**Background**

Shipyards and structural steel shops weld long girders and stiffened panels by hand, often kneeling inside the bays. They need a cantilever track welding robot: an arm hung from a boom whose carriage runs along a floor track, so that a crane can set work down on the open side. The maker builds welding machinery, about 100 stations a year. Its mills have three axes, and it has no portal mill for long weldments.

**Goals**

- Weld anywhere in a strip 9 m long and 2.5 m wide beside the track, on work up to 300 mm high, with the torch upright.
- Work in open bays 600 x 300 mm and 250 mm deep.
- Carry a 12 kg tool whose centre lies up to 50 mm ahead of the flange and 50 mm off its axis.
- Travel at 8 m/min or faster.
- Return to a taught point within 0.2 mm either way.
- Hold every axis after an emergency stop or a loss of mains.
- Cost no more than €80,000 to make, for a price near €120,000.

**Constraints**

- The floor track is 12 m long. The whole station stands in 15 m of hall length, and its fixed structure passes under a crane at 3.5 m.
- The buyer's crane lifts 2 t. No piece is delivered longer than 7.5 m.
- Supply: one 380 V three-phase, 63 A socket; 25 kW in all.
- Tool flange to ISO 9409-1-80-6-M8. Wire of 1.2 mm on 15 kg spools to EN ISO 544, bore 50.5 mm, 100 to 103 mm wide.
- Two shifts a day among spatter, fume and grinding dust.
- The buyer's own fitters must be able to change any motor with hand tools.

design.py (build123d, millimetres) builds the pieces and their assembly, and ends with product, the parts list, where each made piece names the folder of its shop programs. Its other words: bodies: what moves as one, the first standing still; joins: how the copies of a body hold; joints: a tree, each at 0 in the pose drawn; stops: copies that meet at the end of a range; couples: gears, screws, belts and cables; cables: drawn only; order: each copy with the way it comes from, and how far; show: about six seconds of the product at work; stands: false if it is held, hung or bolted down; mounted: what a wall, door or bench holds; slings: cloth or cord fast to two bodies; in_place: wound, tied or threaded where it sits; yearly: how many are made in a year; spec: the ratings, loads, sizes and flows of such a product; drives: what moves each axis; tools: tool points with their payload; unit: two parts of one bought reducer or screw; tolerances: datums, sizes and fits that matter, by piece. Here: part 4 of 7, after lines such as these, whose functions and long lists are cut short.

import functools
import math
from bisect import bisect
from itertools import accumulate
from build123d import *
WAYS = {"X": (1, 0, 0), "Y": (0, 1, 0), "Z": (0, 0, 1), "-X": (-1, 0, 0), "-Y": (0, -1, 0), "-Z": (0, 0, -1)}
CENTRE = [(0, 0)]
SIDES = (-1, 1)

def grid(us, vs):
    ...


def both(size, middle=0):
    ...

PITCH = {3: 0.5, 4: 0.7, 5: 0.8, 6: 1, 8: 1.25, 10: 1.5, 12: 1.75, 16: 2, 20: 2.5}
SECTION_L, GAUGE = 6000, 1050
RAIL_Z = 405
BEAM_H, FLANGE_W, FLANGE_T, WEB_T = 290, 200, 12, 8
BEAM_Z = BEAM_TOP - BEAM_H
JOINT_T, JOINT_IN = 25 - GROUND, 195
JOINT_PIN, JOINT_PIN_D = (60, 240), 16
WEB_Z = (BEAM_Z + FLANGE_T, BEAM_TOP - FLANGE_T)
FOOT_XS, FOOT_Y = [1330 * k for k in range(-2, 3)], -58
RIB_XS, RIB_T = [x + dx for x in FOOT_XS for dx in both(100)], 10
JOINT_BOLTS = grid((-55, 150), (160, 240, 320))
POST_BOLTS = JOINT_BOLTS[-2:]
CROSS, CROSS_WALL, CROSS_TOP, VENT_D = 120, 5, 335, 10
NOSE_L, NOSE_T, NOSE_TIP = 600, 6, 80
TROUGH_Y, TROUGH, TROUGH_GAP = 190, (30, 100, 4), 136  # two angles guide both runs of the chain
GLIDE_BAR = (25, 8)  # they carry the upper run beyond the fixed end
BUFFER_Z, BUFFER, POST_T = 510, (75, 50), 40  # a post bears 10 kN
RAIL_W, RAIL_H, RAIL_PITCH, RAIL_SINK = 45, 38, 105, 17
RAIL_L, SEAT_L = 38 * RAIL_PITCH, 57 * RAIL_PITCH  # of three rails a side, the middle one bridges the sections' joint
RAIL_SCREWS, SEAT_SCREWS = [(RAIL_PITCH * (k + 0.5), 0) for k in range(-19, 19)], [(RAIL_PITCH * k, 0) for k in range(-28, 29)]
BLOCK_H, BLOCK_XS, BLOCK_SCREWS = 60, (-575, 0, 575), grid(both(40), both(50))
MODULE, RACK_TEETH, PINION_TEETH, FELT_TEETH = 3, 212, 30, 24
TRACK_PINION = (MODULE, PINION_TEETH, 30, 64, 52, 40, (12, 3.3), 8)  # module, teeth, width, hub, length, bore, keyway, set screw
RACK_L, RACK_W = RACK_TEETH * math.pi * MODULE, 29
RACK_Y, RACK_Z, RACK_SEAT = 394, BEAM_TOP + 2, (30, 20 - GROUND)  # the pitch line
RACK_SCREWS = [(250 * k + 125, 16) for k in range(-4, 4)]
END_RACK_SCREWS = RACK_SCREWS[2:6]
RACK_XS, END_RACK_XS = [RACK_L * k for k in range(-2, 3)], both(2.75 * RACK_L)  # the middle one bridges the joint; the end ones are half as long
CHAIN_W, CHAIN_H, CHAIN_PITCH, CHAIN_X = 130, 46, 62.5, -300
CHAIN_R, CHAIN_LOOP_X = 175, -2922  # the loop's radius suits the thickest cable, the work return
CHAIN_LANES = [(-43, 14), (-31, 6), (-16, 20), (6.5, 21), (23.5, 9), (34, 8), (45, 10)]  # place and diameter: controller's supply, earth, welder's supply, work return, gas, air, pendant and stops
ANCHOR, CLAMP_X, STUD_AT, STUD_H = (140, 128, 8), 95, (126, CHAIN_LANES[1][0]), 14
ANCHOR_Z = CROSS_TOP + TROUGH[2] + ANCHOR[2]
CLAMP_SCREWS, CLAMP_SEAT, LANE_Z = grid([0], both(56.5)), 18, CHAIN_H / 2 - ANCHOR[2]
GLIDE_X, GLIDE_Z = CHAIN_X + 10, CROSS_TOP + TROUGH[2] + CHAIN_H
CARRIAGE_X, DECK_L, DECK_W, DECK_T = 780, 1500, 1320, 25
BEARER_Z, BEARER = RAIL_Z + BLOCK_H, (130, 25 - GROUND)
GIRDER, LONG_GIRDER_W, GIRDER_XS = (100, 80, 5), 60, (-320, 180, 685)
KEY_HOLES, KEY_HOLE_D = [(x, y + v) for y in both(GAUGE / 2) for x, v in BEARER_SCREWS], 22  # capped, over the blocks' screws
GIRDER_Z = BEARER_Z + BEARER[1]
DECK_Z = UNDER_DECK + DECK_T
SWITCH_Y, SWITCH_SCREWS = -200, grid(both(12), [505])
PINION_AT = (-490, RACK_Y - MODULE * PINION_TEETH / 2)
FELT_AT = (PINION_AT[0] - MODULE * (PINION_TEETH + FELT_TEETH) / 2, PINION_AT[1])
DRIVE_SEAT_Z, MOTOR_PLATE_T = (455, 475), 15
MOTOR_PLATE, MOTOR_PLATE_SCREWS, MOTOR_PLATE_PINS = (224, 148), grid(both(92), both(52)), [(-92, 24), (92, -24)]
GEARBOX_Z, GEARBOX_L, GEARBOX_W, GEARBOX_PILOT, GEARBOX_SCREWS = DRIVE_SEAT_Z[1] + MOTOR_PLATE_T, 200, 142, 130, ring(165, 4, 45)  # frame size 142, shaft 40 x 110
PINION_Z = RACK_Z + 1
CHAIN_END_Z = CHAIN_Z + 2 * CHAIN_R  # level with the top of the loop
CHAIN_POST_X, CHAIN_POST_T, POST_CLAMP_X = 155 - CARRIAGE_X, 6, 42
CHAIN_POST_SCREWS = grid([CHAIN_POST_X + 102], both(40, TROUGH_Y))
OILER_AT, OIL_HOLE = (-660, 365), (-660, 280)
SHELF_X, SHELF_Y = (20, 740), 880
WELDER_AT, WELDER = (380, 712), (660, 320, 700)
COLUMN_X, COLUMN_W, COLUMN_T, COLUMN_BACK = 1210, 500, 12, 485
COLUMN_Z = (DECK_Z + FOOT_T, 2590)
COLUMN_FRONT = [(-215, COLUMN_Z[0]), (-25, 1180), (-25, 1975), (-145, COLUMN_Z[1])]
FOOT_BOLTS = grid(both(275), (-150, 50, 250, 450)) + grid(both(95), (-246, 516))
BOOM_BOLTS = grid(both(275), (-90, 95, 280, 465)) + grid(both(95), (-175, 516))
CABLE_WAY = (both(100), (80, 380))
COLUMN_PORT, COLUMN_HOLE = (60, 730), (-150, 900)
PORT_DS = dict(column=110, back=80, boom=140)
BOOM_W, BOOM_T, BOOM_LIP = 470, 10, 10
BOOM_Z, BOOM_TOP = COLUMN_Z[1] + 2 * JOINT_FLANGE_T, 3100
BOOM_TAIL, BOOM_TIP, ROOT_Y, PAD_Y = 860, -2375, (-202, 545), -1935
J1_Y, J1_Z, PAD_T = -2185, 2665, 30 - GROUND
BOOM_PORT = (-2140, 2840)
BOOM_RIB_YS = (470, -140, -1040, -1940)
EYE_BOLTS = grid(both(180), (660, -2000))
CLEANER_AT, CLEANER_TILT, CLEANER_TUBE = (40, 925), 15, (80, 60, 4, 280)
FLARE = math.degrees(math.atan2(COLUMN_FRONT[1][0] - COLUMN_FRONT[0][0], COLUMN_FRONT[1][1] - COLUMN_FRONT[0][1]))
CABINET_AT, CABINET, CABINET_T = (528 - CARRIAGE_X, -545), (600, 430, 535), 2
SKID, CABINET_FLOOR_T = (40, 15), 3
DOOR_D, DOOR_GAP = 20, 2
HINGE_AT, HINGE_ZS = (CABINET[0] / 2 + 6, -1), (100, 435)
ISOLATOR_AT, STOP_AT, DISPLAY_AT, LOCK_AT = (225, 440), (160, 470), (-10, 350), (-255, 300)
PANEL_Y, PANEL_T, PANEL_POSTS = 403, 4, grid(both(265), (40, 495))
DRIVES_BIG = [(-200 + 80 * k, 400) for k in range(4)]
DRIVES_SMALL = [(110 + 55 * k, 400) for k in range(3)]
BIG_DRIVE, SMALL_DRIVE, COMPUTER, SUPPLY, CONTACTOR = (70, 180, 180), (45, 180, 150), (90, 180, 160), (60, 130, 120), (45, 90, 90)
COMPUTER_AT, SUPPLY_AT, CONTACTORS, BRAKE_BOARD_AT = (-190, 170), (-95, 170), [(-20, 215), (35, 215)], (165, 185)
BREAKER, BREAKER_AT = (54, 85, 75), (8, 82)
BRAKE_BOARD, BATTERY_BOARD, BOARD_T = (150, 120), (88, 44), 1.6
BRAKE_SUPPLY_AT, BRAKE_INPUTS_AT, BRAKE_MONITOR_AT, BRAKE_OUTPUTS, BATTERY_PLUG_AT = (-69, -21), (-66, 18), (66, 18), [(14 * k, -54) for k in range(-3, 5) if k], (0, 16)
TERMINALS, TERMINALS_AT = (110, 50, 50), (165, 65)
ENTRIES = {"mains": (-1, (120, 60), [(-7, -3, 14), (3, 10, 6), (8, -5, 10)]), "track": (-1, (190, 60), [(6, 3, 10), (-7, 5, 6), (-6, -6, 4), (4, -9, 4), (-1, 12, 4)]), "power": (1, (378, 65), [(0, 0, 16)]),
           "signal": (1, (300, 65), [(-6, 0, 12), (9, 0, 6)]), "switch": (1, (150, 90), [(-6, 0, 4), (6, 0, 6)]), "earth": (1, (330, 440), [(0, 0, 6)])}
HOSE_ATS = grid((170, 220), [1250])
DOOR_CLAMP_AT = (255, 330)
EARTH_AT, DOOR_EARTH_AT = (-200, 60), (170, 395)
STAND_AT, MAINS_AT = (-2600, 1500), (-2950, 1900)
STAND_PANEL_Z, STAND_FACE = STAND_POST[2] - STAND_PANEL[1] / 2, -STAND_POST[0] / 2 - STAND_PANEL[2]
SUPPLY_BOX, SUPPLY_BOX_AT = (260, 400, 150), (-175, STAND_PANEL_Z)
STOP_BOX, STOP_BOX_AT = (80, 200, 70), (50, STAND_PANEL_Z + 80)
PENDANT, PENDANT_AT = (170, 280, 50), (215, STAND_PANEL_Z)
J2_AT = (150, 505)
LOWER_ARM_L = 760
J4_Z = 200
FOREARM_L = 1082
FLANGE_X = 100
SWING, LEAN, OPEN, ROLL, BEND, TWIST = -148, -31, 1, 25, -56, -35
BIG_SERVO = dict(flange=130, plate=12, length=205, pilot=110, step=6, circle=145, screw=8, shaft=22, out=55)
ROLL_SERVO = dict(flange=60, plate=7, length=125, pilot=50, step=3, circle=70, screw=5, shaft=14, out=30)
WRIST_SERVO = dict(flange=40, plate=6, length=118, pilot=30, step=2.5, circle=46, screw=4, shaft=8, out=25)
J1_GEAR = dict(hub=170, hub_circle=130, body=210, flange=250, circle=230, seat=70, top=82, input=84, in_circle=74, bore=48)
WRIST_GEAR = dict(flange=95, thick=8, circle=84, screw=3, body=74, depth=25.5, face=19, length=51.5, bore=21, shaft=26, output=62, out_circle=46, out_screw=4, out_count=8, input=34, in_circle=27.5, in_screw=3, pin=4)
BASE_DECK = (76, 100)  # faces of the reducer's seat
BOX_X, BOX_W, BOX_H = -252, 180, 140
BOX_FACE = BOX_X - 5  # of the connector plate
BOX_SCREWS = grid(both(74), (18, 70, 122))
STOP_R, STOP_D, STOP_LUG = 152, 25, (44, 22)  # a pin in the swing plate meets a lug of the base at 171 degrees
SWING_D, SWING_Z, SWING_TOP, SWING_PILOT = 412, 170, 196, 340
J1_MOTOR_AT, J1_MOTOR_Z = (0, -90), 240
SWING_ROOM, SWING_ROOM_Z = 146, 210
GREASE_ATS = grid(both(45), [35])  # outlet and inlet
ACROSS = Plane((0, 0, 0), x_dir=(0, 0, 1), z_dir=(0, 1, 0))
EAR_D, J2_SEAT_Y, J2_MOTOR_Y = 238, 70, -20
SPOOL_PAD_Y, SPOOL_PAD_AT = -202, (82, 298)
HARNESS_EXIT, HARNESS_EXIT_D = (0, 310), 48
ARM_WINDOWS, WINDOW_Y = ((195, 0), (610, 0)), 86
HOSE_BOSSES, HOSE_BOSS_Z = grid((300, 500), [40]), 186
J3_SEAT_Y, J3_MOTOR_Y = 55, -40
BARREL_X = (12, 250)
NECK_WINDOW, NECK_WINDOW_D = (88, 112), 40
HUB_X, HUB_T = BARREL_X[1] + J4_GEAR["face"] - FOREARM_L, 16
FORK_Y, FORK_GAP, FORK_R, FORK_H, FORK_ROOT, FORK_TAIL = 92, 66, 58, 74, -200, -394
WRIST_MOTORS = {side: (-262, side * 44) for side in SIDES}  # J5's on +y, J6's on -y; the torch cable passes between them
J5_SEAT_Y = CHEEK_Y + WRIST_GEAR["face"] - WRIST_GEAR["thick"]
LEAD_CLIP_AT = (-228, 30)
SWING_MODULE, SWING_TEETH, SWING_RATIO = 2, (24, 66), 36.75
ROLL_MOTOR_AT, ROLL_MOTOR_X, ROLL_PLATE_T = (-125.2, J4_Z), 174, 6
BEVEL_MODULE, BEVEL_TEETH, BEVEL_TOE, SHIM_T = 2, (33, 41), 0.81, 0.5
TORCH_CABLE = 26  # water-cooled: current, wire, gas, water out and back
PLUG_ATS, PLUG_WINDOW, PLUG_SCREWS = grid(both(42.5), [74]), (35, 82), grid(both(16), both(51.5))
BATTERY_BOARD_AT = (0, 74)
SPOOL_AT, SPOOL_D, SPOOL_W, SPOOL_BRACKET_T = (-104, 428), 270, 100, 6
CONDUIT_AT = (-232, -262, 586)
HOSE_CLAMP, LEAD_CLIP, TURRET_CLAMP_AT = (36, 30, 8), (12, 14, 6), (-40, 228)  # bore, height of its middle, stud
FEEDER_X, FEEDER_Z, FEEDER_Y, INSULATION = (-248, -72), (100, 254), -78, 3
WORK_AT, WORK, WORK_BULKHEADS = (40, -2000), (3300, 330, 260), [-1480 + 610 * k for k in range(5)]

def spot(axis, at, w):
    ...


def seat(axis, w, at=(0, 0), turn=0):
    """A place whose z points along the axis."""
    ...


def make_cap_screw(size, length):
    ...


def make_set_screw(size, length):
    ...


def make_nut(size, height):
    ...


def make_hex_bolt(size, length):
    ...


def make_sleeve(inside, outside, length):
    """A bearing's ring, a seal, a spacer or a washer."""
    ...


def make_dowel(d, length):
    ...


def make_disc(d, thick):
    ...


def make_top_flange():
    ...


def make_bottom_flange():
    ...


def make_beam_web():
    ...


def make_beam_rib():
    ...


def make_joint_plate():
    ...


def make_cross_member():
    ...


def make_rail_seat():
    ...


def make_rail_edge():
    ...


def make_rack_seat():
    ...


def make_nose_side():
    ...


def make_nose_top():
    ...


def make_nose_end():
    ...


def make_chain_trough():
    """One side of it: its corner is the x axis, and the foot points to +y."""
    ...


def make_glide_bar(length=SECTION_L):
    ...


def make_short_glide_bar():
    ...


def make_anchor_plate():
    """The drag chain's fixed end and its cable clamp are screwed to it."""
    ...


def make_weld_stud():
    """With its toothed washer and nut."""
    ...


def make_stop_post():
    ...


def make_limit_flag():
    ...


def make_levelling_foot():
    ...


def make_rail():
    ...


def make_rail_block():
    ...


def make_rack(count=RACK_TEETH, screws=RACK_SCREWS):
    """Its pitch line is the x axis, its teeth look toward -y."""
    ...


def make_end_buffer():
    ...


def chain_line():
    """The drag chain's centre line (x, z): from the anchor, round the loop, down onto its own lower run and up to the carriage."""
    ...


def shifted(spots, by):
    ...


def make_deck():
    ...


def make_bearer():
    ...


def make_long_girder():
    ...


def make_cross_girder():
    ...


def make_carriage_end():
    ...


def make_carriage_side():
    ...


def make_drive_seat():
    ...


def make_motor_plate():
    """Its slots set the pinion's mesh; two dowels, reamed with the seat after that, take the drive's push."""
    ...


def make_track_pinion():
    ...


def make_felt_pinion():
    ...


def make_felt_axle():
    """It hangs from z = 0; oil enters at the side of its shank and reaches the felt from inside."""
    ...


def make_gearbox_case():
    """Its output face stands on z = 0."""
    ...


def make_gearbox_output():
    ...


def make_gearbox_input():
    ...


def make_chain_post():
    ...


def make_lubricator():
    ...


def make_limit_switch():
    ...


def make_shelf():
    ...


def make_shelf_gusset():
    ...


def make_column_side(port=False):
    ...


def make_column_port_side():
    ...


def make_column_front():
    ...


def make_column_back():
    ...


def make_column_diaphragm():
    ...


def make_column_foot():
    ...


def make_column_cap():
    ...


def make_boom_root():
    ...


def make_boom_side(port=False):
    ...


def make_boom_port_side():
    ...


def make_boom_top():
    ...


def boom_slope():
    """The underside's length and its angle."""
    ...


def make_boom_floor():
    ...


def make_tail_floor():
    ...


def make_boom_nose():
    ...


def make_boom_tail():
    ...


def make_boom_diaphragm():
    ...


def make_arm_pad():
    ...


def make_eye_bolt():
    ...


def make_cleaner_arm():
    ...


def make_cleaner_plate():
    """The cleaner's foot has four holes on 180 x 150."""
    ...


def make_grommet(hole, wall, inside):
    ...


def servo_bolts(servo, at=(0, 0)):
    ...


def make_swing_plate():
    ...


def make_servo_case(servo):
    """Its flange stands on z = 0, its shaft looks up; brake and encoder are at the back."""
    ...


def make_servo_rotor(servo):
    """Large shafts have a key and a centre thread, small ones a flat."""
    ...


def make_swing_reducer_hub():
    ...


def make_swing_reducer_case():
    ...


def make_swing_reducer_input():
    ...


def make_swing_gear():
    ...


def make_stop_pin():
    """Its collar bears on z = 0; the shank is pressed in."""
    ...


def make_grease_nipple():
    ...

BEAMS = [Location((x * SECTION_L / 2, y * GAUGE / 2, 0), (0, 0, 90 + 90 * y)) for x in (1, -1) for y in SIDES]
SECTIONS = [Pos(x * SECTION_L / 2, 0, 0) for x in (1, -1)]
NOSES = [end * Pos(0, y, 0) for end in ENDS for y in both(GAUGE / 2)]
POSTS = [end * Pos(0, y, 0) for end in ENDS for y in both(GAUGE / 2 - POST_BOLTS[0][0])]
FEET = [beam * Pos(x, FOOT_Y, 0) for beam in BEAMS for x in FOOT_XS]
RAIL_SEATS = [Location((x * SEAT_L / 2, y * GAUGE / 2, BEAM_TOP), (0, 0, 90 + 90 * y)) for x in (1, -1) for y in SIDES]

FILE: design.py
RAILS = [Pos(k * RAIL_L, y, RAIL_Z) for k in (-1, 0, 1) for y in both(GAUGE / 2)]
TROUGH_SIDES = [part * Pos(0, TROUGH_Y, CROSS_TOP) * Rot(0, 0, turn) * Pos(0, -TROUGH_GAP / 2 - TROUGH[2], 0) for part in SECTIONS for turn in (0, 180)]
GLIDE_YS = both((TROUGH_GAP - GLIDE_BAR[0]) / 2, TROUGH_Y)

CHAIN_ANCHOR = Pos(CHAIN_X + 30, TROUGH_Y, ANCHOR_Z)
RACKS, END_RACKS = ([Pos(x, RACK_Y, RACK_Z) for x in xs] for xs in (RACK_XS, END_RACK_XS))
JOINT_SPOTS = [(side * (y - GAUGE / 2), z) for side in SIDES for y, z in JOINT_BOLTS]
WORLD = Location()
STAND = Pos(*STAND_AT, 0) * Rot(0, 0, 180)

CARRIAGE = Pos(CARRIAGE_X, 0, 0)
TURNS = [CARRIAGE, CARRIAGE * Rot(0, 0, 180)]
BLOCKS = [CARRIAGE * Pos(x, y, RAIL_Z) for y in both(GAUGE / 2) for x in BLOCK_XS]
COVERS = [turn * Pos(DECK_L / 2, y, 0) for turn in TURNS for y in both(GAUGE / 2)]
COVER_L = [SECTION_L + NOSE_L + 8 - DECK_L / 2 - side * CARRIAGE_X for side in (1, -1)]
SWITCHES = [CARRIAGE * Pos(side * DECK_L / 2, SWITCH_Y, 0) * Rot(0, 0, 90 - 90 * side) for side in (1, -1)]
PINION_TURN = 90 + math.degrees((CARRIAGE_X + PINION_AT[0]) / (MODULE * PINION_TEETH / 2)) % (360 / PINION_TEETH)
FELT_TURN = 180 / FELT_TEETH - PINION_TURN * PINION_TEETH / FELT_TEETH
GEARBOX = CARRIAGE * Pos(*PINION_AT, GEARBOX_Z)
PINION = CARRIAGE * seat("Z", PINION_Z, PINION_AT, PINION_TURN)
TRACK_MOTOR = GEARBOX * seat("-Z", GEARBOX_L)
CLAMPS = [CHAIN_ANCHOR * Pos(CLAMP_X, 0, 0), CARRIAGE * Pos(CHAIN_POST_X + POST_CLAMP_X, TROUGH_Y, CHAIN_END_Z - LANE_Z)]
COLUMN = Pos(COLUMN_X, 0, 0)
CLEANER_ARM = COLUMN * Pos(CLEANER_AT[0], COLUMN_FRONT[1][0] - (COLUMN_FRONT[1][1] - CLEANER_AT[1]) * math.tan(math.radians(FLARE)), CLEANER_AT[1]) * Rot(CLEANER_TILT, 0, 0)
CLEANER = CLEANER_ARM * Pos(0, -195, 40)
CONTROLLER = CARRIAGE * Pos(*CABINET_AT, DECK_Z + SKID[1])
HINGES = [CONTROLLER * Pos(*HINGE_AT, z) for z in HINGE_ZS]
WELDER_SET = CARRIAGE * Pos(*WELDER_AT, DECK_Z)

BASE = COLUMN * Pos(0, J1_Y, J1_Z) * Rot(180, 0, 0)
TURRET = BASE * Rot(0, 0, SWING)
SHOULDER = TURRET * Pos(J2_AT[0], 0, J2_AT[1]) * Rot(0, LEAN, 0)
LOWER_ARM = SHOULDER * Location(ACROSS)
WINDOWS = [LOWER_ARM * seat("-Z", WINDOW_Y, at) for at in ARM_WINDOWS]
ELBOW = SHOULDER * Pos(0, 0, LOWER_ARM_L) * Rot(0, OPEN, 0)
FOREARM = ELBOW * Pos(FOREARM_L, 0, J4_Z) * Rot(ROLL, 0, 0)
WRIST = FOREARM * Rot(0, BEND, 0)
TORCH = WRIST * seat("X", FLANGE_X, turn=TWIST)
J1_MOTOR = TURRET * seat("-Z", J1_MOTOR_Z, J1_MOTOR_AT, 180)  # with the spool off, it lifts out through the shoulder's bay
J1_ROTOR = J1_MOTOR * Rot(0, 0, 90 + 180 / SWING_TEETH[0])
J1_PINION = J1_ROTOR * seat("-Z", BIG_SERVO["out"])
J1_INPUT = TURRET * seat("Z", BASE_DECK[1], turn=-90)
J2_MOTOR = TURRET * seat("Y", J2_MOTOR_Y, J2_AT, 90)
J3_MOTOR = ELBOW * seat("Y", J3_MOTOR_Y)
ROLL_PLATE = ELBOW * seat("X", ROLL_MOTOR_X, ROLL_MOTOR_AT)
J4_MOTOR = ROLL_PLATE * Rot(0, 0, -90)
J4_UNIT = ELBOW * seat("X", BARREL_X[1], (0, J4_Z))
ROLL_HUB = FOREARM * seat("X", HUB_X)
UNIT_Y = J5_SEAT_Y + WRIST_GEAR["thick"]
J5_UNIT, J6_UNIT = FOREARM * seat("-Y", UNIT_Y), FOREARM * seat("Y", -UNIT_Y)
J5_MOTOR, J6_MOTOR = (FOREARM * seat(axis, side * FORK_Y, WRIST_MOTORS[side], 180) for axis, side in (("Y", 1), ("-Y", -1)))
J6_AXIS = WRIST * seat("X", 0, turn=TWIST)
BEVEL_PINION = WRIST * seat("-Y", 0, turn=(180 + (TWIST - 180) * BEVEL_TEETH[1]) / BEVEL_TEETH[0])
J6_OUTPUT = BEVEL_PINION * seat("-Z", UNIT_Y)
HOSE_CLAMPS = [TURRET * seat("-Y", SPOOL_PAD_Y - SPOOL_BRACKET_T, TURRET_CLAMP_AT), *(LOWER_ARM * seat("Z", HOSE_BOSS_Z, at) for at in HOSE_BOSSES)]
SPOOL = TURRET * seat("-Y", SPOOL_PAD_Y - SPOOL_BRACKET_T, SPOOL_AT)
STOP_PIN = TURRET * seat("-Z", SWING_Z, (STOP_R, 0))
WORK_CLAMP = Pos(WORK_AT[0] - WORK[0] / 2 + 5, WORK_AT[1], WORK[2])
DOOR_CLAMP = CONTROLLER * seat("Y", CABINET_T - DOOR_D - DOOR_GAP, DOOR_CLAMP_AT)


def on_door(at):
    return CONTROLLER * seat("-Y", -DOOR_D - DOOR_GAP, at)


def on_panel(at):
    return CONTROLLER * Pos(at[0], PANEL_Y, at[1])


def on_stand(at):
    return STAND * Pos(at[0], STAND_FACE, at[1])


def in_wall(name):
    side, at, cables = ENTRIES[name]
    return CONTROLLER * Pos(side * CABINET[0] / 2, *at)


def placed(piece, places):
    return [place * piece for place in places]


def seats(frames, axis, w, spots=CENTRE):
    """Places for screws whose heads bear at w and look along the axis."""
    return [frame * seat(axis, w, at) for frame in (frames if isinstance(frames, list) else [frames]) for at in spots]


def point(frame, *at):
    return list((frame * Pos(*at)).position)


def way(frame, axis):
    return list(Vector(point(frame, *WAYS.get(axis, axis))) - frame.position)


def copies(name, first, last):
    return [f"{name}-{k}" for k in range(first, last + 1)]


def joined(how, one, others):
    return [[one, other, how] for other in others]


def threads(axis, size, start, end, spots=CENTRE, male=False, pitch=None):
    return [{"male": male, "d": size, "pitch": pitch or PITCH[size], "from": spot(axis, at, start), "to": spot(axis, at, end)} for at in spots]


# ======== Cable ways. A way is a list of corners (body, point) or (body, point, radius).
def on(body_name, frame, *corners):
    return [(body_name, Vector(point(frame, *corner))) for corner in corners]


def lane(corners, out, turn):
    """A way beside another one, as in a loom."""
    ways = [(b[1] - a[1]).normalized() for a, b in zip(corners, corners[1:])]
    aside, beside = Plane((0, 0, 0), z_dir=ways[0]).x_dir.rotate(Axis((0, 0, 0), ways[0]), turn) * out, []
    for (name, p), a, b in zip(corners, [ways[0]] + ways, ways + [ways[-1]]):
        mitre = (a + b).normalized()
        beside.append((name, p + aside - a * (aside.dot(mitre) / a.dot(mitre))))
        aside -= mitre * 2 * aside.dot(mitre)
    return beside


def cable(d, corners, finish="black rubber", bend=None):
    """Its corners are rounded to their own radius or the bend radius, or as far as their neighbours let them."""
    spans = [b[1] - a[1] for a, b in zip(corners, corners[1:])]
    radii = [corner[2] if len(corner) > 2 else bend or 4 * d for corner in corners[1:-1]]
    needs = [0] + [math.tan(math.radians(a.get_angle(b)) / 2) * radius for a, b, radius in zip(spans, spans[1:], radii)] + [0]
    share = [min(1, span.length / max(a + b, 1e-6)) for span, a, b in zip(spans, needs, needs[1:])]
    cuts = [need * min(a, b) for need, a, b in zip(needs, [1] + share, share + [1])]
    through = []
    for k, span in enumerate(spans):
        along = span.normalized()
        ends = [(corners[k][0], corners[k][1] + along * cuts[k]), (corners[k + 1][0], corners[k + 1][1] - along * cuts[k + 1])]
        through += [[name, list(p), list(along)] for name, p in (ends if (ends[1][1] - ends[0][1]).length > 1 else ends[-1:] if k == len(spans) - 1 else ends[:1])]
    return {"d": d, "finish": finish, "through": through}


def arm_cables():
    """The harness from the base's plugs, through the hollow J1, the lower arm and the elbow's neck."""
    first, second = (x for x, y in ARM_WINDOWS)
    loom = (on("carriage", BASE, (-230, 0, 60), (-186, 0, 34), (0, 0, 26)) + on("turret", TURRET, (0, 0, HARNESS_EXIT[1]), (0, 245, HARNESS_EXIT[1]))
            + on("lower arm", LOWER_ARM, (0, 0, 245), (first - 47, 0, 245), (first + 33, 0, 132), (second - 24, 0, 132), (second + 52, 0, 240))
            + on("elbow", ELBOW, (NECK_WINDOW[0], 240, NECK_WINDOW[1]), (NECK_WINDOW[0], 0, NECK_WINDOW[1])))
    elbow = lambda *corners: on("elbow", ELBOW, *corners)
    turret = lambda *corners: on("turret", TURRET, *corners)
    back, (motor_x, motor_z) = ROLL_MOTOR_AT[0], WRIST_MOTORS[1]
    roll = [ROLL_MOTOR_X - along * ROLL_SERVO["length"] for along in (0.68, 0.89)]

    def wrist(side, k):
        """Beside the torch cable through J4, then outside its guide to a motor's power or encoder plug, with a loop to draw the motor out by."""
        y, z, (along, reach) = side * (12 - 24 * k), side * 12, ((0.68, 27), (0.89, 23))[k]
        plug = side * (FORK_Y - along * WRIST_SERVO["length"])
        return elbow((110, 1.6 * y, J4_Z + 1.6 * z), (180, y, J4_Z + z)) + on("forearm", FOREARM, (-750, y, z), (-560, 2.4 * y, 1.8 * z), (-440, 2 * y, side * 30), (-350, plug, side * motor_z), (motor_x - reach, plug, side * motor_z))

    leads = [  # diameter, plug, lane, corners of the loom, its own way
        (8, 0, 0, 3, turret((-8, 8, 285), (-88, -20, 318), (-88, -48, 362), (-128, -62, 379), (-128, -90, 379), (-88, -90, 379))),
        (4, 1, 1, 3, turret((-8, -8, 285), (-76, -14, 318), (-76, -40, 365), (-105, -60, 422), (-105, -90, 422), (-75, -90, 422))),
        (8, 0, 2, 3, turret((0, 12, 290), (110, 0, 300), (134, -60, 386), (150, -159, 389), (150, -159, 417))),
        (4, 1, 3, 3, turret((8, 8, 290), (100, 12, 310), (118, -45, 374), (118, -202, 374), (150, -202, 400), (150, -202, 430))),
        (8, 0, 4, 12, elbow((100, -70, 112), (140, -152, 60), (140, -152, 0), (88, -152, 0))),
        (4, 1, 5, 12, elbow((96, -64, 102), (122, -187, 50), (122, -187, 0), (75, -187, 0))),
        (5, 0, 6, 12, elbow((90, -60, 122), (roll[0], back, 122), (roll[0], back, 159.5))),
        (4, 1, 7, 12, elbow((80, -60, 120), (roll[1], back, 124), (roll[1], back, 165.5))),
        (6, 1, 8, 12, elbow((78, -68, 108), (10, -68, 112), (-10, -38, 120), (-46, -38, 120))),
        (5, 0, 9, 12, wrist(1, 0)),
        (4, 1, 10, 12, wrist(1, 1)),
        (5, 0, 11, 12, wrist(-1, 0)),
        (4, 1, 12, 12, wrist(-1, 1)),
    ]
    plugs = [on("carriage", BASE, (BOX_X + 10, *at), (BOX_X + 38, at[0], at[1] - 26)) for at in PLUG_ATS]
    harness = [cable(d, plugs[plug] + lane(loom, 12, 360 * k / len(leads))[1:count] + own, bend=42) for d, plug, k, count, own in leads]
    battery = (-BATTERY_PLUG_AT[1], BATTERY_BOARD_AT[1])
    return harness + [
        cable(3, on("carriage", BASE, (BOX_X + 10, PLUG_ATS[1][0], PLUG_ATS[1][1] + 20), (BOX_X + 40, 30, 94), (BOX_X + 40, *battery), (BOX_X + 10 + BOARD_T, *battery))),
        cable(TORCH_CABLE, elbow((FEEDER_X[1] + 34, 0, J4_Z), (170, 0, J4_Z)) + on("forearm", FOREARM, (-520, 0, 0), (0, 0, 0)) + on("torch", TORCH, (0, 0, 60)), bend=125),
    ]


def up_the_boom(x, step, entry):
    """From a hole in the column, through its diaphragms and the boom's, out of the boom's port.
    The welder's lead and hoses lie in a bight in the boom's head, which pays out as J1 winds them round the turret."""
    y, z = sum(CABLE_WAY[1]) / 2 + step, BOOM_PORT[1] + 30 + step
    enter = [(entry[0] + step / 2, 528, entry[1] - step / 2), (entry[0] + step / 2, 410, entry[1] - step / 2), (x, y, entry[1] - step / 2)] if entry is COLUMN_HOLE else [(-320, entry[0] + step, entry[1]), (x, entry[0] + step, entry[1]), (x, y, 1000)]
    port, far, nose = BOOM_PORT[0] + x / 3, BOOM_W / 2 - 55 + x / 3, BOOM_TIP + 40 - x / 3
    head = [(x, PAD_Y - 60, z), (far, PAD_Y - 160, z), (far, nose, z), (-20, nose, z), (-170, port, z)] if entry is COLUMN_HOLE else [(x, port, z)]
    return on("carriage", COLUMN, *enter, (x, y, z), *head, (-300, port, BOOM_PORT[1] - 22 + step / 2))


def dress_cables():
    """What hangs outside the arm: wire, conduit, the welding lead, the hoses for water out, water back and gas, and the sensor's lead.
    The conduit's loop of 1.95 m spans the shoulder's and the elbow's whole ranges."""
    elbow = lambda *corners: on("elbow", ELBOW, *corners)
    coupling = (CONDUIT_AT[0], CONDUIT_AT[1])
    gripped = lambda name, k, way: on(name, HOSE_CLAMPS[k], *((way * x, 0, HOSE_CLAMP[1]) for x in (-50, 50)))
    hoses = (on("carriage", COLUMN, (-430, -2180, 2755), (-515, -2215, 2635), (-510, -2275, 2535), (-405, -2355, 2470), (-290, -2405, 2415)) + gripped("turret", 0, -1)
             + on("turret", TURRET, (-200, -210, 232), (-285, -40, 245), (-220, 200, 290), (-40, 290, 380)) + on("lower arm", LOWER_ARM, (0, 55, 285)) + gripped("lower arm", 1, 1) + gripped("lower arm", 2, 1)
             + on("lower arm", LOWER_ARM, (720, 55, 280)) + elbow((150, 280, 70), (150, 76, 70), (30, 76, 116)))
    weld = on("carriage", WELDER_SET, (-344, -70, 290), (-440, -70, 290), (-440, -184, 305)) + up_the_boom(-60, -20, COLUMN_HOLE)
    return [
        cable(1.2, on("turret", TURRET, (SPOOL_AT[0] - 125.6, coupling[1], SPOOL_AT[1]), (*coupling, CONDUIT_AT[2] - 12)), "copper"),
        cable(8, on("turret", TURRET, (*coupling, CONDUIT_AT[2] + 62), (*coupling, 820), (-310, -355, 970), (-420, -630, 1060))
              + elbow((-365, -830, 130), (-520, -600, 195), (-670, -45, 250), (-490, -45, 185), (-380, -45, sum(FEEDER_Z) / 2), (FEEDER_X[0] - 62, -45, sum(FEEDER_Z) / 2)), bend=300),
        cable(21, weld + lane(hoses, 7, 180) + elbow((0, 16, 126), (FEEDER_X[1] + 26, 16, 126)), bend=90),
        *(cable(9, on("carriage", WELDER_SET, (-330, y, z), (-380 - 15 * k, y, z), (-380 - 15 * k, -184, 285 + 15 * k)) + up_the_boom(x, step, COLUMN_HOLE) + lane(hoses, 13, turn)
                + elbow((-20, 42, 172 + 12 * k), (FEEDER_X[1], 42, 172 + 12 * k)), colour, 90)
          for k, (y, z, x, step, turn, colour) in enumerate(((-60, 40, -20, 10, -50, "#4fd0c0 plastic"), (0, 40, 10, 25, 0, "#4fd0c0 plastic"), (-20, 258, 40, 40, 50, "#58a8f0 plastic")))),
        cable(10, elbow((FEEDER_X[0], 10, 235), (-315, 10, 250), (-320, 10, 345), (-225, 0, 362), (-120, -10, 345), (-55, -10, 290), (-52, 0, J4_Z + 22)), "#58a8f0 plastic", 150),
        cable(6, elbow((-42, 8, J4_Z + 20), (-42, 8, 275), (-30, 4, 380), (85, 0, 390), (105, -6, 275), (0, -12, 280), (-46, -12, J4_Z + 18)), "#702030 plastic", 60),
        cable(12, elbow((-90, 10, FEEDER_Z[1]), (-90, 10, 360), (-225, 25, 385), (-320, 25, 315), (-365, 0, 410), (-335, -30, 540), (-205, -60, 655), (-40, -90, 685), (125, -110, 635), (230, -120, 495))
              + on("forearm", FOREARM, (-860, -125, 130), (-760, -105, -35), (-640, -62, -62), (-520, -25, -66), (-410, -10, -78), *((LEAD_CLIP_AT[0] + dx, LEAD_CLIP_AT[1], -FORK_H - LEAD_CLIP[1]) for dx in (-70, 50)), (-170, 150, -80), (-200, 200, 95), (-195, 235, 190), (-110, 245, 255))
              + on("torch", TORCH, (85, 255, 65), (60, 130, 10), (25, 80, 50), (25, 80, 138)), bend=150),
    ]


def carriage_cables():
    """Between the drag chain, the controller and what stands on the carriage."""
    box = lambda *corners: on("carriage", CONTROLLER, *corners)
    deck = lambda *corners: on("carriage", CARRIAGE, *corners)
    door = lambda *corners: on("door", CONTROLLER, *corners)
    anchor = lambda *corners: on("frame", CHAIN_ANCHOR, *corners)
    chain = lambda y: [("frame", Vector(x, TROUGH_Y + y, z), CHAIN_R) for x, z in chain_line()]
    supply, bond, feed, work, gas, air, safety = (y for y, d in CHAIN_LANES)
    rise = lambda x, y: on("frame", WORLD, (x, 900, 12), (x, TROUGH_Y + 0.75 * y, 12), (x, TROUGH_Y + 0.75 * y, ANCHOR_Z + LANE_Z), (x - 70, TROUGH_Y + y, ANCHOR_Z + LANE_Z))
    hose = lambda at, x, y: on("frame", WORLD, (*at, 13), (at[0], 1100, 13)) + rise(x, y)
    gland = lambda dx: (SUPPLY_BOX_AT[0] + dx, STAND_FACE - 90, SUPPLY_BOX_AT[1] - SUPPLY_BOX[1] / 2 - 25)
    socket = lambda dx: (STOP_BOX_AT[0] + dx, STAND_FACE - 45, STOP_BOX_AT[1] - STOP_BOX[1] / 2 - 18)
    drop = lambda at, x, y: on("frame", STAND, at, (*at[:2], 24), (-300, at[1], 24)) + on("frame", WORLD, (-2000, 1150 + x, 12), (x, 1150 + x, 12)) + rise(x, y)
    entry = lambda name, k: on("carriage", in_wall(name), *((ENTRIES[name][0] * dx, *ENTRIES[name][2][k][:2]) for dx in (-50, 56)))
    floor_stud = lambda *before: box(*before, (*EARTH_AT, 50), (*EARTH_AT, CABINET_FLOOR_T + STUD_H))
    clamped = lambda dx, dy: door(*((DOOR_CLAMP_AT[0] + dx, 2 + dy, DOOR_CLAMP_AT[1] + dz) for dz in (45, -45)))
    breaker = lambda side, dx: (BREAKER_AT, BREAKER, side, dx)
    contactor = lambda k, side, dx=0, dz=0: (CONTACTORS[k], CONTACTOR, side, dx, dz)
    power, signal, earth = (ENTRIES[name][1] for name in ("power", "signal", "earth"))
    motor = lambda reach, along, dy=0: on("carriage", TRACK_MOTOR, (reach + 70, dy, -along * BIG_SERVO["length"]), (reach, dy, -along * BIG_SERVO["length"]))
    oil = deck((OILER_AT[0], OILER_AT[1] - 42, DECK_Z + 30), (*OIL_HOLE, DECK_Z + 30), (*OIL_HOLE, 510), (OIL_HOLE[0], 205, 478), (-600, 205, 478))
    terminal = lambda at, size, side, dx=0, dz=0: ((at[0] + dx, PANEL_Y - size[2] - 12 - reach, at[1] + side * size[1] / 4 + dz) for reach in (0, 12 + abs(dz)))
    start = lambda *where: box(*terminal(*where))
    end = lambda *where: start(*where)[::-1]
    drives = [*((at, BIG_DRIVE) for at in DRIVES_BIG), *((at, SMALL_DRIVE) for at in DRIVES_SMALL)]
    computer = lambda side, dx, dz: (COMPUTER_AT, COMPUTER, side, dx, dz)
    board = lambda x, z: box((BRAKE_BOARD_AT[0] + x, 340, BRAKE_BOARD_AT[1] + z), (BRAKE_BOARD_AT[0] + x, PANEL_Y - 10 - BOARD_T, BRAKE_BOARD_AT[1] + z))
    return [
        cable(26, on("frame", WORLD, (*MAINS_AT, 55), (MAINS_AT[0], 1780, 55)) + on("frame", STAND, (gland(90)[0], gland(90)[1] - 40, 120), (*gland(90)[:2], 500), gland(90))),
        cable(14, drop(gland(-30), -30, supply) + chain(supply) + deck((-500, TROUGH_Y + supply, CHAIN_END_Z), (-500, 60, 625), (-620, -60, 606), (-720, -300, 604), (-700, -432, 650))
              + entry("mains", 0)[::-1] + box((200, 90, 170)) + clamped(0, 8)[::-1] + door((ISOLATOR_AT[0], 130, 385), (ISOLATOR_AT[0], 110, ISOLATOR_AT[1]), (ISOLATOR_AT[0], 53, ISOLATOR_AT[1]))),
        cable(20, drop(gland(30), 10, feed) + chain(feed) + deck((-270, TROUGH_Y + feed, CHAIN_END_Z), (-200, 782, 640)) + on("carriage", WELDER_SET, (-480, 70, 600), (-344, 70, 600))),
        cable(21, on("frame", WORK_CLAMP, (0, 0, 40), (0, 0, 130), (-220, 0, 130), (-400, 100, 11 - WORK[2])) + on("frame", WORLD, (-2000, 50, 11), (-60, 50, 11), (-60, TROUGH_Y + work, 150), (-60, TROUGH_Y + work, ANCHOR_Z + LANE_Z))
              + chain(work) + deck((-300, TROUGH_Y + work, CHAIN_END_Z), (-235, 700, 640)) + on("carriage", WELDER_SET, (-450, 70, 290), (-344, 70, 290))),
        cable(9, hose(HOSE_ATS[0], 40, gas) + chain(gas) + deck((-325, TROUGH_Y + gas, CHAIN_END_Z), (-262, 660, 615)) + on("carriage", WELDER_SET, (-430, 20, 320), (-330, 20, 320))),
        cable(8, hose(HOSE_ATS[1], 60, air) + chain(air) + deck((-480, TROUGH_Y + air, CHAIN_END_Z), (-380, TROUGH_Y + air, 600), (90, -60, 600), (90, -345, 600))
              + on("carriage", COLUMN, (-100, -320, 700), (200, -320, 730)) + on("carriage", CLEANER, (170, -10, 60), (75, -10, 60)), bend=70),
        cable(10, drop(socket(-24), 80, safety) + chain(safety) + deck((-460, TROUGH_Y + safety, CHAIN_END_Z), (-460, 190, CHAIN_END_Z + 42), (-470, 60, 640), (-605, -60, 622), (-700, -300, 620), (-680, -417, 655))
              + entry("mains", 2)[::-1] + box((-215, 150, 140)) + end(*computer(-1, 0, 4))),
        cable(6, on("frame", STAND, socket(24), (*socket(24)[:2], 900), (gland(90)[0] + 90, gland(90)[1], 900), (gland(90)[0] + 90, gland(90)[1], 1000), (gland(90)[0] + 40, gland(90)[1], 1000)), "grey plastic"),
        cable(8, on("frame", STAND, socket(0), (*socket(0)[:2], 400), (PENDANT_AT[0], STAND_FACE - 35, 400), (PENDANT_AT[0], STAND_FACE - 35, PENDANT_AT[1] - PENDANT[1] / 2 + 4)), "grey plastic", 80),
        cable(6, drop(gland(-90), -85, bond)[:-2] + anchor((-85 - CHAIN_X - 30, 0.75 * bond, STUD_H), (*STUD_AT, STUD_H)), EARTH_WIRE),
        cable(6, anchor((*STUD_AT, STUD_H), (CLAMP_X + 12, bond, LANE_Z)) + chain(bond) + deck((-485, TROUGH_Y + bond, CHAIN_END_Z), (-485, 60, 630), (-612, -60, 634), (-690, -300, 634), (-660, -422, 675))
              + entry("mains", 1)[::-1] + floor_stud(), EARTH_WIRE),
        cable(4, door((DOOR_EARTH_AT[0], CABINET_T + STUD_H - DOOR_D - DOOR_GAP, DOOR_EARTH_AT[1]), (DOOR_EARTH_AT[0], 20, DOOR_EARTH_AT[1])) + clamped(-1, -11) + floor_stud((230, 70, 60)), EARTH_WIRE),
        cable(8, door((ISOLATOR_AT[0] + 16, 53, ISOLATOR_AT[1] - 14), (ISOLATOR_AT[0] + 36, 90, ISOLATOR_AT[1] - 14)) + clamped(9, -3) + box((240, 120, 180), (60, 260, 130)) + end(*breaker(1, 0))),
        cable(6, start(*breaker(-1, -5)) + box((-50, 250, 130)) + end(SUPPLY_AT, SUPPLY, 1, 0, 14)),
        cable(8, start(*breaker(-1, 4)) + box((40, 270, 120)) + end(*contactor(1, -1))),
        cable(8, start(*contactor(1, 1, 3, 6)) + end(*contactor(0, -1, 3, -6))),
        cable(8, start(*contactor(0, 1, 3, 6)) + box((CONTACTORS[0][0], 165, 250), (DRIVES_BIG[2][0], 165, 470)) + end(*drives[2], 1, 0, 25)),
        *(cable(6, start(*a, 1, 5, 12) + end(*b, 1, -5, 12)) for a, b in zip(drives, drives[1:])),
        *(cable(4, start(*a, 1, 5, -14) + end(*b, 1, -5, -14), "grey plastic") for a, b in zip(drives, drives[1:])),
        cable(4, start(*computer(1, -5, 24)) + end(*drives[0], 1, -5, -14), "grey plastic"),
        *(cable(7, start(*drive, -1, 0, -16) + box((at[0], 190 + 8 * k, 290), (TERMINALS_AT[0] - 45 + 18 * k, 250, TERMINALS_AT[1]), (TERMINALS_AT[0] - 45 + 18 * k, PANEL_Y - TERMINALS[2] - 12 * (k in (2, 3)), TERMINALS_AT[1])))
          for k, drive in enumerate(drives[1:]) for at in drive[:1]),
        cable(4, start(SUPPLY_AT, SUPPLY, -1, -4, 10) + end(*computer(-1, 5, 24))),
        cable(4, start(SUPPLY_AT, SUPPLY, -1, 4, -10) + box((-40, 250, 150)) + end(*contactor(1, -1, -6, -8))),
        cable(4, start(*contactor(1, 1, 6, -8)) + end(*contactor(0, -1, 6, 8))),
        cable(4, start(*contactor(0, 1, 6, -8)) + box((60, 260, 200)) + board(*BRAKE_SUPPLY_AT)),
        cable(4, start(*computer(1, -5, 14)) + box((-130, 190, 250), (150, 205, 260)) + board(*BRAKE_MONITOR_AT)),
        cable(4, start(*computer(1, 5, 12)) + box((-130, 200, 235), (70, 215, 235)) + board(*BRAKE_INPUTS_AT)),
        cable(4, board(*BRAKE_OUTPUTS[0])[::-1] + box((70, 215, 100)) + entry("track", 4) + deck((-630, -100, 682), (-570, 40, CHAIN_END_Z + 23), (-340, 310, CHAIN_END_Z + 53)) + motor(88, 0.68, -9)),
        *(cable(4, board(x, z)[::-1] + box(*((TERMINALS_AT[0] + x, y, TERMINALS_AT[1] + 16) for y in (315, PANEL_Y - TERMINALS[2] - 12 * (x == 0))))) for x, z in BRAKE_OUTPUTS[1:]),
        *(cable(3, start(*computer(1, 5, -4 - 8 * k)) + box((-140, 215, 175), (x - 6, 250, z + 14)) + end(*contactor(k, 1, -6, -8))) for k, (x, z) in enumerate(CONTACTORS)),
        cable(4, door((STOP_AT[0], 28, STOP_AT[1]), (STOP_AT[0], 70, STOP_AT[1]), (STOP_AT[0] + 20, 60, 390)) + clamped(-10, -1) + box((235, 130, 240), (-100, 140, 240)) + end(*computer(1, -5, 4))),
        cable(4, door((DISPLAY_AT[0], 8, DISPLAY_AT[1]), (DISPLAY_AT[0], 40, DISPLAY_AT[1]), (200, 10, 385)) + clamped(-5, -5) + box((235, 110, 225), (-100, 120, 220)) + end(*computer(1, -5, -14))),
        cable(4, start(SUPPLY_AT, SUPPLY, 1, -4, 0) + box((-125, 215, 280), (-259, 215, 280), (-259, CABINET[1] + 40, 280))),
        cable(10, start(*drives[0], -1, 0, -16) + box((-235, 170, 300), (-215, 196, 63)) + entry("track", 0) + deck((-615, -100, 672), (-560, 30, CHAIN_END_Z + 13), (-330, 290, CHAIN_END_Z + 53)) + motor(88, 0.68)),
        cable(6, start(*computer(-1, -5, 12)) + entry("track", 1) + deck((-640, -100, 692), (-580, 50, CHAIN_END_Z + 35), (-350, 290, CHAIN_END_Z + 83)) + motor(75, 0.89)),
        cable(4, start(*computer(-1, -5, -4)) + entry("track", 2) + deck((-740, -260, 640), (-765, SWITCH_Y, 630), (-765, SWITCH_Y, 515))),
        cable(4, start(*computer(-1, -5, -20)) + entry("track", 3) + deck((-730, -100, 600), (-730, OILER_AT[1], 625), (OILER_AT[0] - 42, OILER_AT[1], 625))),
        cable(4, start(*computer(-1, 5, -4)) + box((-100, 170, 40)) + entry("switch", 0) + deck((140, -340, 600), (745, -320, 600), (765, SWITCH_Y, 620), (765, SWITCH_Y, 515)), "grey plastic"),
        cable(6, start(*computer(-1, 5, -20)) + box((-100, 190, 50)) + entry("switch", 1) + on("carriage", COLUMN, (-100, -290, 730), (200, -290, 760)) + on("carriage", CLEANER, (170, 20, 90), (75, 20, 90)), "grey plastic", 70),
        cable(6, start(*computer(-1, 5, 12)) + box((-100, 200, 70), (200, 280, 30)) + entry("signal", 1) + deck((105, -150, 600), (105, 480, 600), (-30, 520, 610)) + on("carriage", WELDER_SET, (-400, -70, 600), (-344, -70, 600))),
        cable(4, oil + deck((FELT_AT[0], 205, 445), (FELT_AT[0], FELT_AT[1] - 9, 445)), "clear"),
        *(cable(4, lane(oil, 4.5, 60 * k) + deck((max(x, -460) + 115, 205, 478), (max(x, -460) + 115, y, 452), (x + 70, y, 452)), "clear") for k, (x, y) in enumerate(grid(BLOCK_XS, both(GAUGE / 2)))),
        cable(16, box((TERMINALS_AT[0] + TERMINALS[0] / 2, *power)) + entry("power", 0)[1:] + up_the_boom(-30, -20, COLUMN_PORT) + on("carriage", BASE, (-540, PLUG_ATS[0][0], -70), (-540, *PLUG_ATS[0]), (BOX_FACE - 132, *PLUG_ATS[0]))),
        cable(12, box((COMPUTER_AT[0] + COMPUTER[0] / 2, 262, 90), (-60, 262, 60), (100, signal[0], 30)) + entry("signal", 0) + up_the_boom(30, 10, COLUMN_PORT) + on("carriage", BASE, (-510, PLUG_ATS[1][0], -90), (-510, *PLUG_ATS[1]), (BOX_FACE - 132, *PLUG_ATS[1]))),
        cable(6, box((PANEL_POSTS[-1][0], PANEL_Y - 3.3, PANEL_POSTS[-1][1]), (PANEL_POSTS[-1][0], earth[0], PANEL_POSTS[-1][1]), (265, *earth), (CABINET[0] / 2 + 190, *earth))
              + on("carriage", COLUMN, (-235, -215, 760), (-140, -205, 730), (-122, -135, 890), (-118, -30, 1180), (-118, -30, 1975), (-135, -145, 2545), (-135, -222, 2580), (-135, -225, 2632), (-210, -970, 2654), (-225, -1400, 2665),
                   (-290, -1760, 2672), (-570, -2030, 2480), (-500, -2075, 2290), (-340, -2120, 2340), (-315, -2111, 2543)) + on("carriage", BASE, (BOX_FACE - 5, *BOX_SCREWS[2])), bend=90),
    ]


if __name__ == "__main__":
    assembly = Compound(children=[
        *placed(make_bottom_flange(), BEAMS),  # Bottom flange
        *placed(make_beam_web(), BEAMS),  # Beam web
        *placed(make_top_flange(), BEAMS),  # Top flange
        *placed(make_beam_rib(), [beam * Pos(x, 0, 0) for beam in BEAMS for x in RIB_XS]),  # Beam rib
        *placed(make_joint_plate(), [beam * Pos(x, 0, 0) for beam in BEAMS for x in both((SECTION_L - JOINT_T) / 2)]),  # Joint plate
        *placed(make_cross_member(), [part * Pos(x, 0, CROSS_TOP - CROSS / 2) for part in SECTIONS for x in FOOT_XS]),  # Cross member
        *placed(make_rail_seat(), RAIL_SEATS),  # Rail seat
        *placed(make_rail_edge(), RAIL_SEATS),  # Rail edge
        *placed(make_rack_seat(), [Pos(0, RACK_Y + RACK_SCREWS[0][1], RACK_Z - RACK_SEAT[1]) * Rot(0, 0, turn) * SECTIONS[0] for turn in (0, 180)]),  # Rack seat
        *placed(make_chain_trough(), TROUGH_SIDES),  # Chain trough
        *placed(make_glide_bar(), [Pos(0, y, GLIDE_Z) for y in GLIDE_YS]),  # Glide bar
        *placed(make_short_glide_bar(), [Pos(GLIDE_X, y, GLIDE_Z) for y in GLIDE_YS]),  # Short glide bar
        CHAIN_ANCHOR * Pos(0, 0, -ANCHOR[2]) * make_anchor_plate(),  # Anchor plate-1
        *placed(make_weld_stud(), seats(CHAIN_ANCHOR, "Z", 0, [STUD_AT])),  # Earth stud
        *placed(make_limit_flag(), [Pos(0, SWITCH_Y, CROSS_TOP) * Rot(0, 0, turn) * Pos(SECTION_L / 2 + FOOT_XS[-1], 0, 0) for turn in (0, 180)]),  # Limit flag

        *placed(make_nose_side(), [nose * Pos(0, y, 0) for nose in NOSES for y in both((FLANGE_W - NOSE_T) / 2)]),  # Nose side
        *placed(make_nose_top(), NOSES),  # Nose top
        *placed(make_nose_end(), NOSES),  # Nose end
        *placed(make_levelling_foot(), FEET),  # Levelling foot
        *placed(make_nut(20, 18), seats(FEET, "-Z", BEAM_Z)),  # Foot nut
        *placed(make_nut(20, 10), seats(FEET, "Z", WEB_Z[0])),  # Foot lock nut
        *placed(make_hex_bolt(16, 70), seats(WORLD, "-X", -JOINT_T, JOINT_SPOTS)),  # Joint bolt
        *placed(make_dowel(JOINT_PIN_D, 40), seats(WORLD, "X", -20, [(side * (JOINT_PIN[0] - GAUGE / 2), JOINT_PIN[1]) for side in SIDES])),  # Joint dowel
        *placed(make_nut(16, 14.8), seats(WORLD, "X", JOINT_T, JOINT_SPOTS)),  # Joint nut
        *placed(make_rail(), RAILS),  # Rail
        *placed(make_cap_screw(12, 35), seats(RAILS, "Z", RAIL_H - RAIL_SINK, RAIL_SCREWS)),  # Rail screw
        *placed(make_rack(), RACKS),  # Rack
        *placed(make_rack(RACK_TEETH // 2, END_RACK_SCREWS), END_RACKS),  # End rack
        *placed(make_cap_screw(8, 35), seats(RACKS, "Z", RACK_W - 9, RACK_SCREWS) + seats(END_RACKS, "Z", RACK_W - 9, END_RACK_SCREWS)),  # Rack screw
        CARRIAGE * make_deck(),  # Deck-1
        *placed(make_long_girder(), [turn * Pos(0, GAUGE / 2, GIRDER_Z + GIRDER[1] / 2) for turn in TURNS]),  # Long girder
        *placed(make_cross_girder(), [CARRIAGE * Pos(x, 0, GIRDER_Z + GIRDER[1] / 2) * Rot(0, 0, 90) for x in GIRDER_XS]),  # Cross girder
        *placed(make_bearer(), [turn * Pos(0, GAUGE / 2, BEARER_Z) for turn in TURNS]),  # Bearer
        *placed(make_carriage_end(), TURNS),  # Carriage end
        *placed(make_carriage_side(), TURNS),  # Carriage side
        CARRIAGE * make_drive_seat(),  # Drive seat-1
        CARRIAGE * make_shelf(),  # Shelf-1
        *placed(make_shelf_gusset(), [CARRIAGE * Pos(x, 0, 0) for x in both(280, sum(SHELF_X) / 2)]),  # Shelf gusset
        *placed(make_rail_block(), BLOCKS),  # Rail block
        *placed(make_cap_screw(12, 45), seats(BLOCKS, "Z", BLOCK_H + BEARER[1], BLOCK_SCREWS)),  # Block screw
        *placed(make_disc(KEY_HOLE_D + 0.1, 5), seats(CARRIAGE, "-Z", DECK_Z, KEY_HOLES)),  # Deck cap
        CARRIAGE * Pos(*FELT_AT, DRIVE_SEAT_Z[0]) * make_felt_axle(),  # Felt axle-1
        CARRIAGE * seat("Z", PINION_Z + 4, FELT_AT, FELT_TURN) * make_felt_pinion(),  # Felt pinion-1
        *placed(make_stop_post(), POSTS),  # Stop post
        *placed(make_end_buffer(), seats(POSTS, "-X", 0, [(0, BUFFER_Z)])),  # End buffer
        *placed(make_hex_bolt(16, 90), seats(POSTS, "X", POST_T, [(0, z) for y, z in POST_BOLTS])),  # Post bolt
        *placed(make_nut(16, 14.8), seats(POSTS, "-X", -JOINT_T, [(0, z) for y, z in POST_BOLTS])),  # Joint nut
        GEARBOX * make_gearbox_case(),  # Track gearbox-1
        GEARBOX * Rot(0, 0, PINION_TURN) * make_gearbox_output(),  # Gearbox output-1
        GEARBOX * make_gearbox_input(),  # Gearbox input-1
        GEARBOX * Pos(0, 0, -MOTOR_PLATE_T) * make_motor_plate(),  # Motor plate-1
        *placed(make_cap_screw(10, 30), seats(GEARBOX, "-Z", -MOTOR_PLATE_T, GEARBOX_SCREWS)),  # Gearbox screw
        PINION * make_track_pinion(),  # Track pinion-1
        *placed(make_set_screw(8, 10), seats(PINION, "Y", TRACK_PINION[5] / 2 + 10, [(0, 41)])),  # Pinion set screw, thread lock
        TRACK_MOTOR * make_servo_case(BIG_SERVO),  # Track motor-1
        TRACK_MOTOR * make_servo_rotor(BIG_SERVO),  # Track rotor-1
        *placed(make_cap_screw(8, 25), seats(TRACK_MOTOR, "-Z", -BIG_SERVO["plate"], servo_bolts(BIG_SERVO))),  # Motor screw
        *placed(make_sleeve(13, 35, 5), seats(GEARBOX, "Z", 0, MOTOR_PLATE_SCREWS)),  # Plate washer
        *placed(make_cap_screw(12, 40), seats(GEARBOX, "Z", 5, MOTOR_PLATE_SCREWS)),  # Plate screw
        *placed(make_dowel(10, 30), seats(GEARBOX, "-Z", 0, MOTOR_PLATE_PINS)),  # Plate dowel
        *placed(make_limit_switch(), SWITCHES),  # Limit switch
        *placed(make_cap_screw(5, 40), seats(SWITCHES, "X", 30, SWITCH_SCREWS)),  # Switch screw
        CARRIAGE * Pos(*OILER_AT, DECK_Z) * make_lubricator(),  # Lubricator-1
        *placed(make_cap_screw(6, 16), seats(CARRIAGE, "Z", DECK_Z + 5, shifted(grid([0], both(52)), OILER_AT))),  # M6 screw, thread lock
        CARRIAGE * Pos(CHAIN_POST_X, TROUGH_Y, DECK_Z) * make_chain_post(),  # Chain post-1
        *placed(make_cap_screw(8, 20), seats(CARRIAGE, "Z", DECK_Z + CHAIN_POST_T, CHAIN_POST_SCREWS)),  # M8 screw, thread lock
        COLUMN * make_column_foot(),  # Column foot-1
        COLUMN * make_column_back(),  # Column back-1
        COLUMN * Pos((COLUMN_W - COLUMN_T) / 2, 0, 0) * make_column_side(),  # Column side-1
        COLUMN * Pos((COLUMN_T - COLUMN_W) / 2, 0, 0) * make_column_port_side(),  # Column port side-1
        *placed(make_column_diaphragm(), [COLUMN * Pos(0, 0, z) for z in (COLUMN_FRONT[1][1] + 30, COLUMN_FRONT[2][1] - 40)]),  # Column diaphragm
        COLUMN * make_column_front(),  # Column front-1
        COLUMN * make_column_cap(),  # Column cap-1
        CLEANER_ARM * make_cleaner_arm(),  # Cleaner arm-1
        CLEANER * make_cleaner_plate(),  # Cleaner plate-1
        *placed(make_cap_screw(20, 45), seats(COLUMN, "Z", COLUMN_Z[0], FOOT_BOLTS)),  # Foot bolt
        COLUMN * make_boom_top(),  # Boom top-1
        *placed(make_sleeve(16, 40, 20), seats(COLUMN, "-Z", BOOM_TOP, EYE_BOLTS)),  # Eye bush
        COLUMN * Pos((BOOM_W - BOOM_T) / 2, 0, 0) * make_boom_side(),  # Boom side-1
        COLUMN * Pos((BOOM_T - BOOM_W) / 2, 0, 0) * make_boom_port_side(),  # Boom port side-1
        *placed(make_boom_diaphragm(), [COLUMN * Pos(0, y, 0) for y in BOOM_RIB_YS]),  # Boom diaphragm
        COLUMN * make_boom_nose(),  # Boom nose-1
        COLUMN * make_boom_tail(),  # Boom tail-1
        COLUMN * make_boom_root(),  # Boom root-1
        COLUMN * make_arm_pad(),  # Arm pad-1
        COLUMN * Pos(0, ROOT_Y[0], BOOM_Z) * Rot(-boom_slope()[1], 0, 0) * make_boom_floor(),  # Boom floor-1
        COLUMN * make_tail_floor(),  # Tail floor-1
        *placed(make_eye_bolt(), [COLUMN * Pos(x, y, BOOM_TOP + BOOM_T) for x, y in EYE_BOLTS]),  # Eye bolt
        *placed(make_cap_screw(20, 50), seats(COLUMN, "-Z", COLUMN_Z[1], BOOM_BOLTS)),  # Column bolt
        COLUMN * seat("-X", -COLUMN_W / 2, COLUMN_PORT) * make_grommet(PORT_DS["column"], COLUMN_T, PORT_DS["column"] - 8),  # Column port ring-1
        COLUMN * seat("Y", COLUMN_BACK, COLUMN_HOLE) * make_grommet(PORT_DS["back"], COLUMN_T, PORT_DS["back"] - 8),  # Column hose ring-1
        COLUMN * seat("-X", -BOOM_W / 2, BOOM_PORT) * make_grommet(PORT_DS["boom"], BOOM_T, PORT_DS["boom"] - 8),  # Boom port ring-1
        TURRET * make_swing_plate(),  # Swing plate-1
        TURRET * Pos(0, 0, SWING_ROOM_Z) * make_sleeve(45, 62, 8),  # Liner seal-1
        STOP_PIN * make_stop_pin(),  # Stop pin-1
        STOP_PIN * Pos(0, 0, 2) * make_sleeve(STOP_D - 0.6, 30, 17),  # Stop buffer-1
        *placed(make_cap_screw(6, 8), seats(TURRET, "Z", J1_MOTOR_Z, GREASE_ATS[:1])),  # Grease outlet plug
        TURRET * Pos(*GREASE_ATS[1], J1_MOTOR_Z) * make_grease_nipple(),  # Grease nipple-1
        BASE * Pos(0, 0, BASE_DECK[1]) * make_swing_reducer_hub(),  # Swing reducer hub-1
        TURRET * Pos(0, 0, BASE_DECK[1]) * make_swing_reducer_case(),  # Swing reducer case-1
        J1_INPUT * make_swing_reducer_input(),  # Swing reducer input-1
        J1_INPUT * Pos(0, 0, J1_GEAR["input"]) * make_swing_gear(),  # Swing gear-1
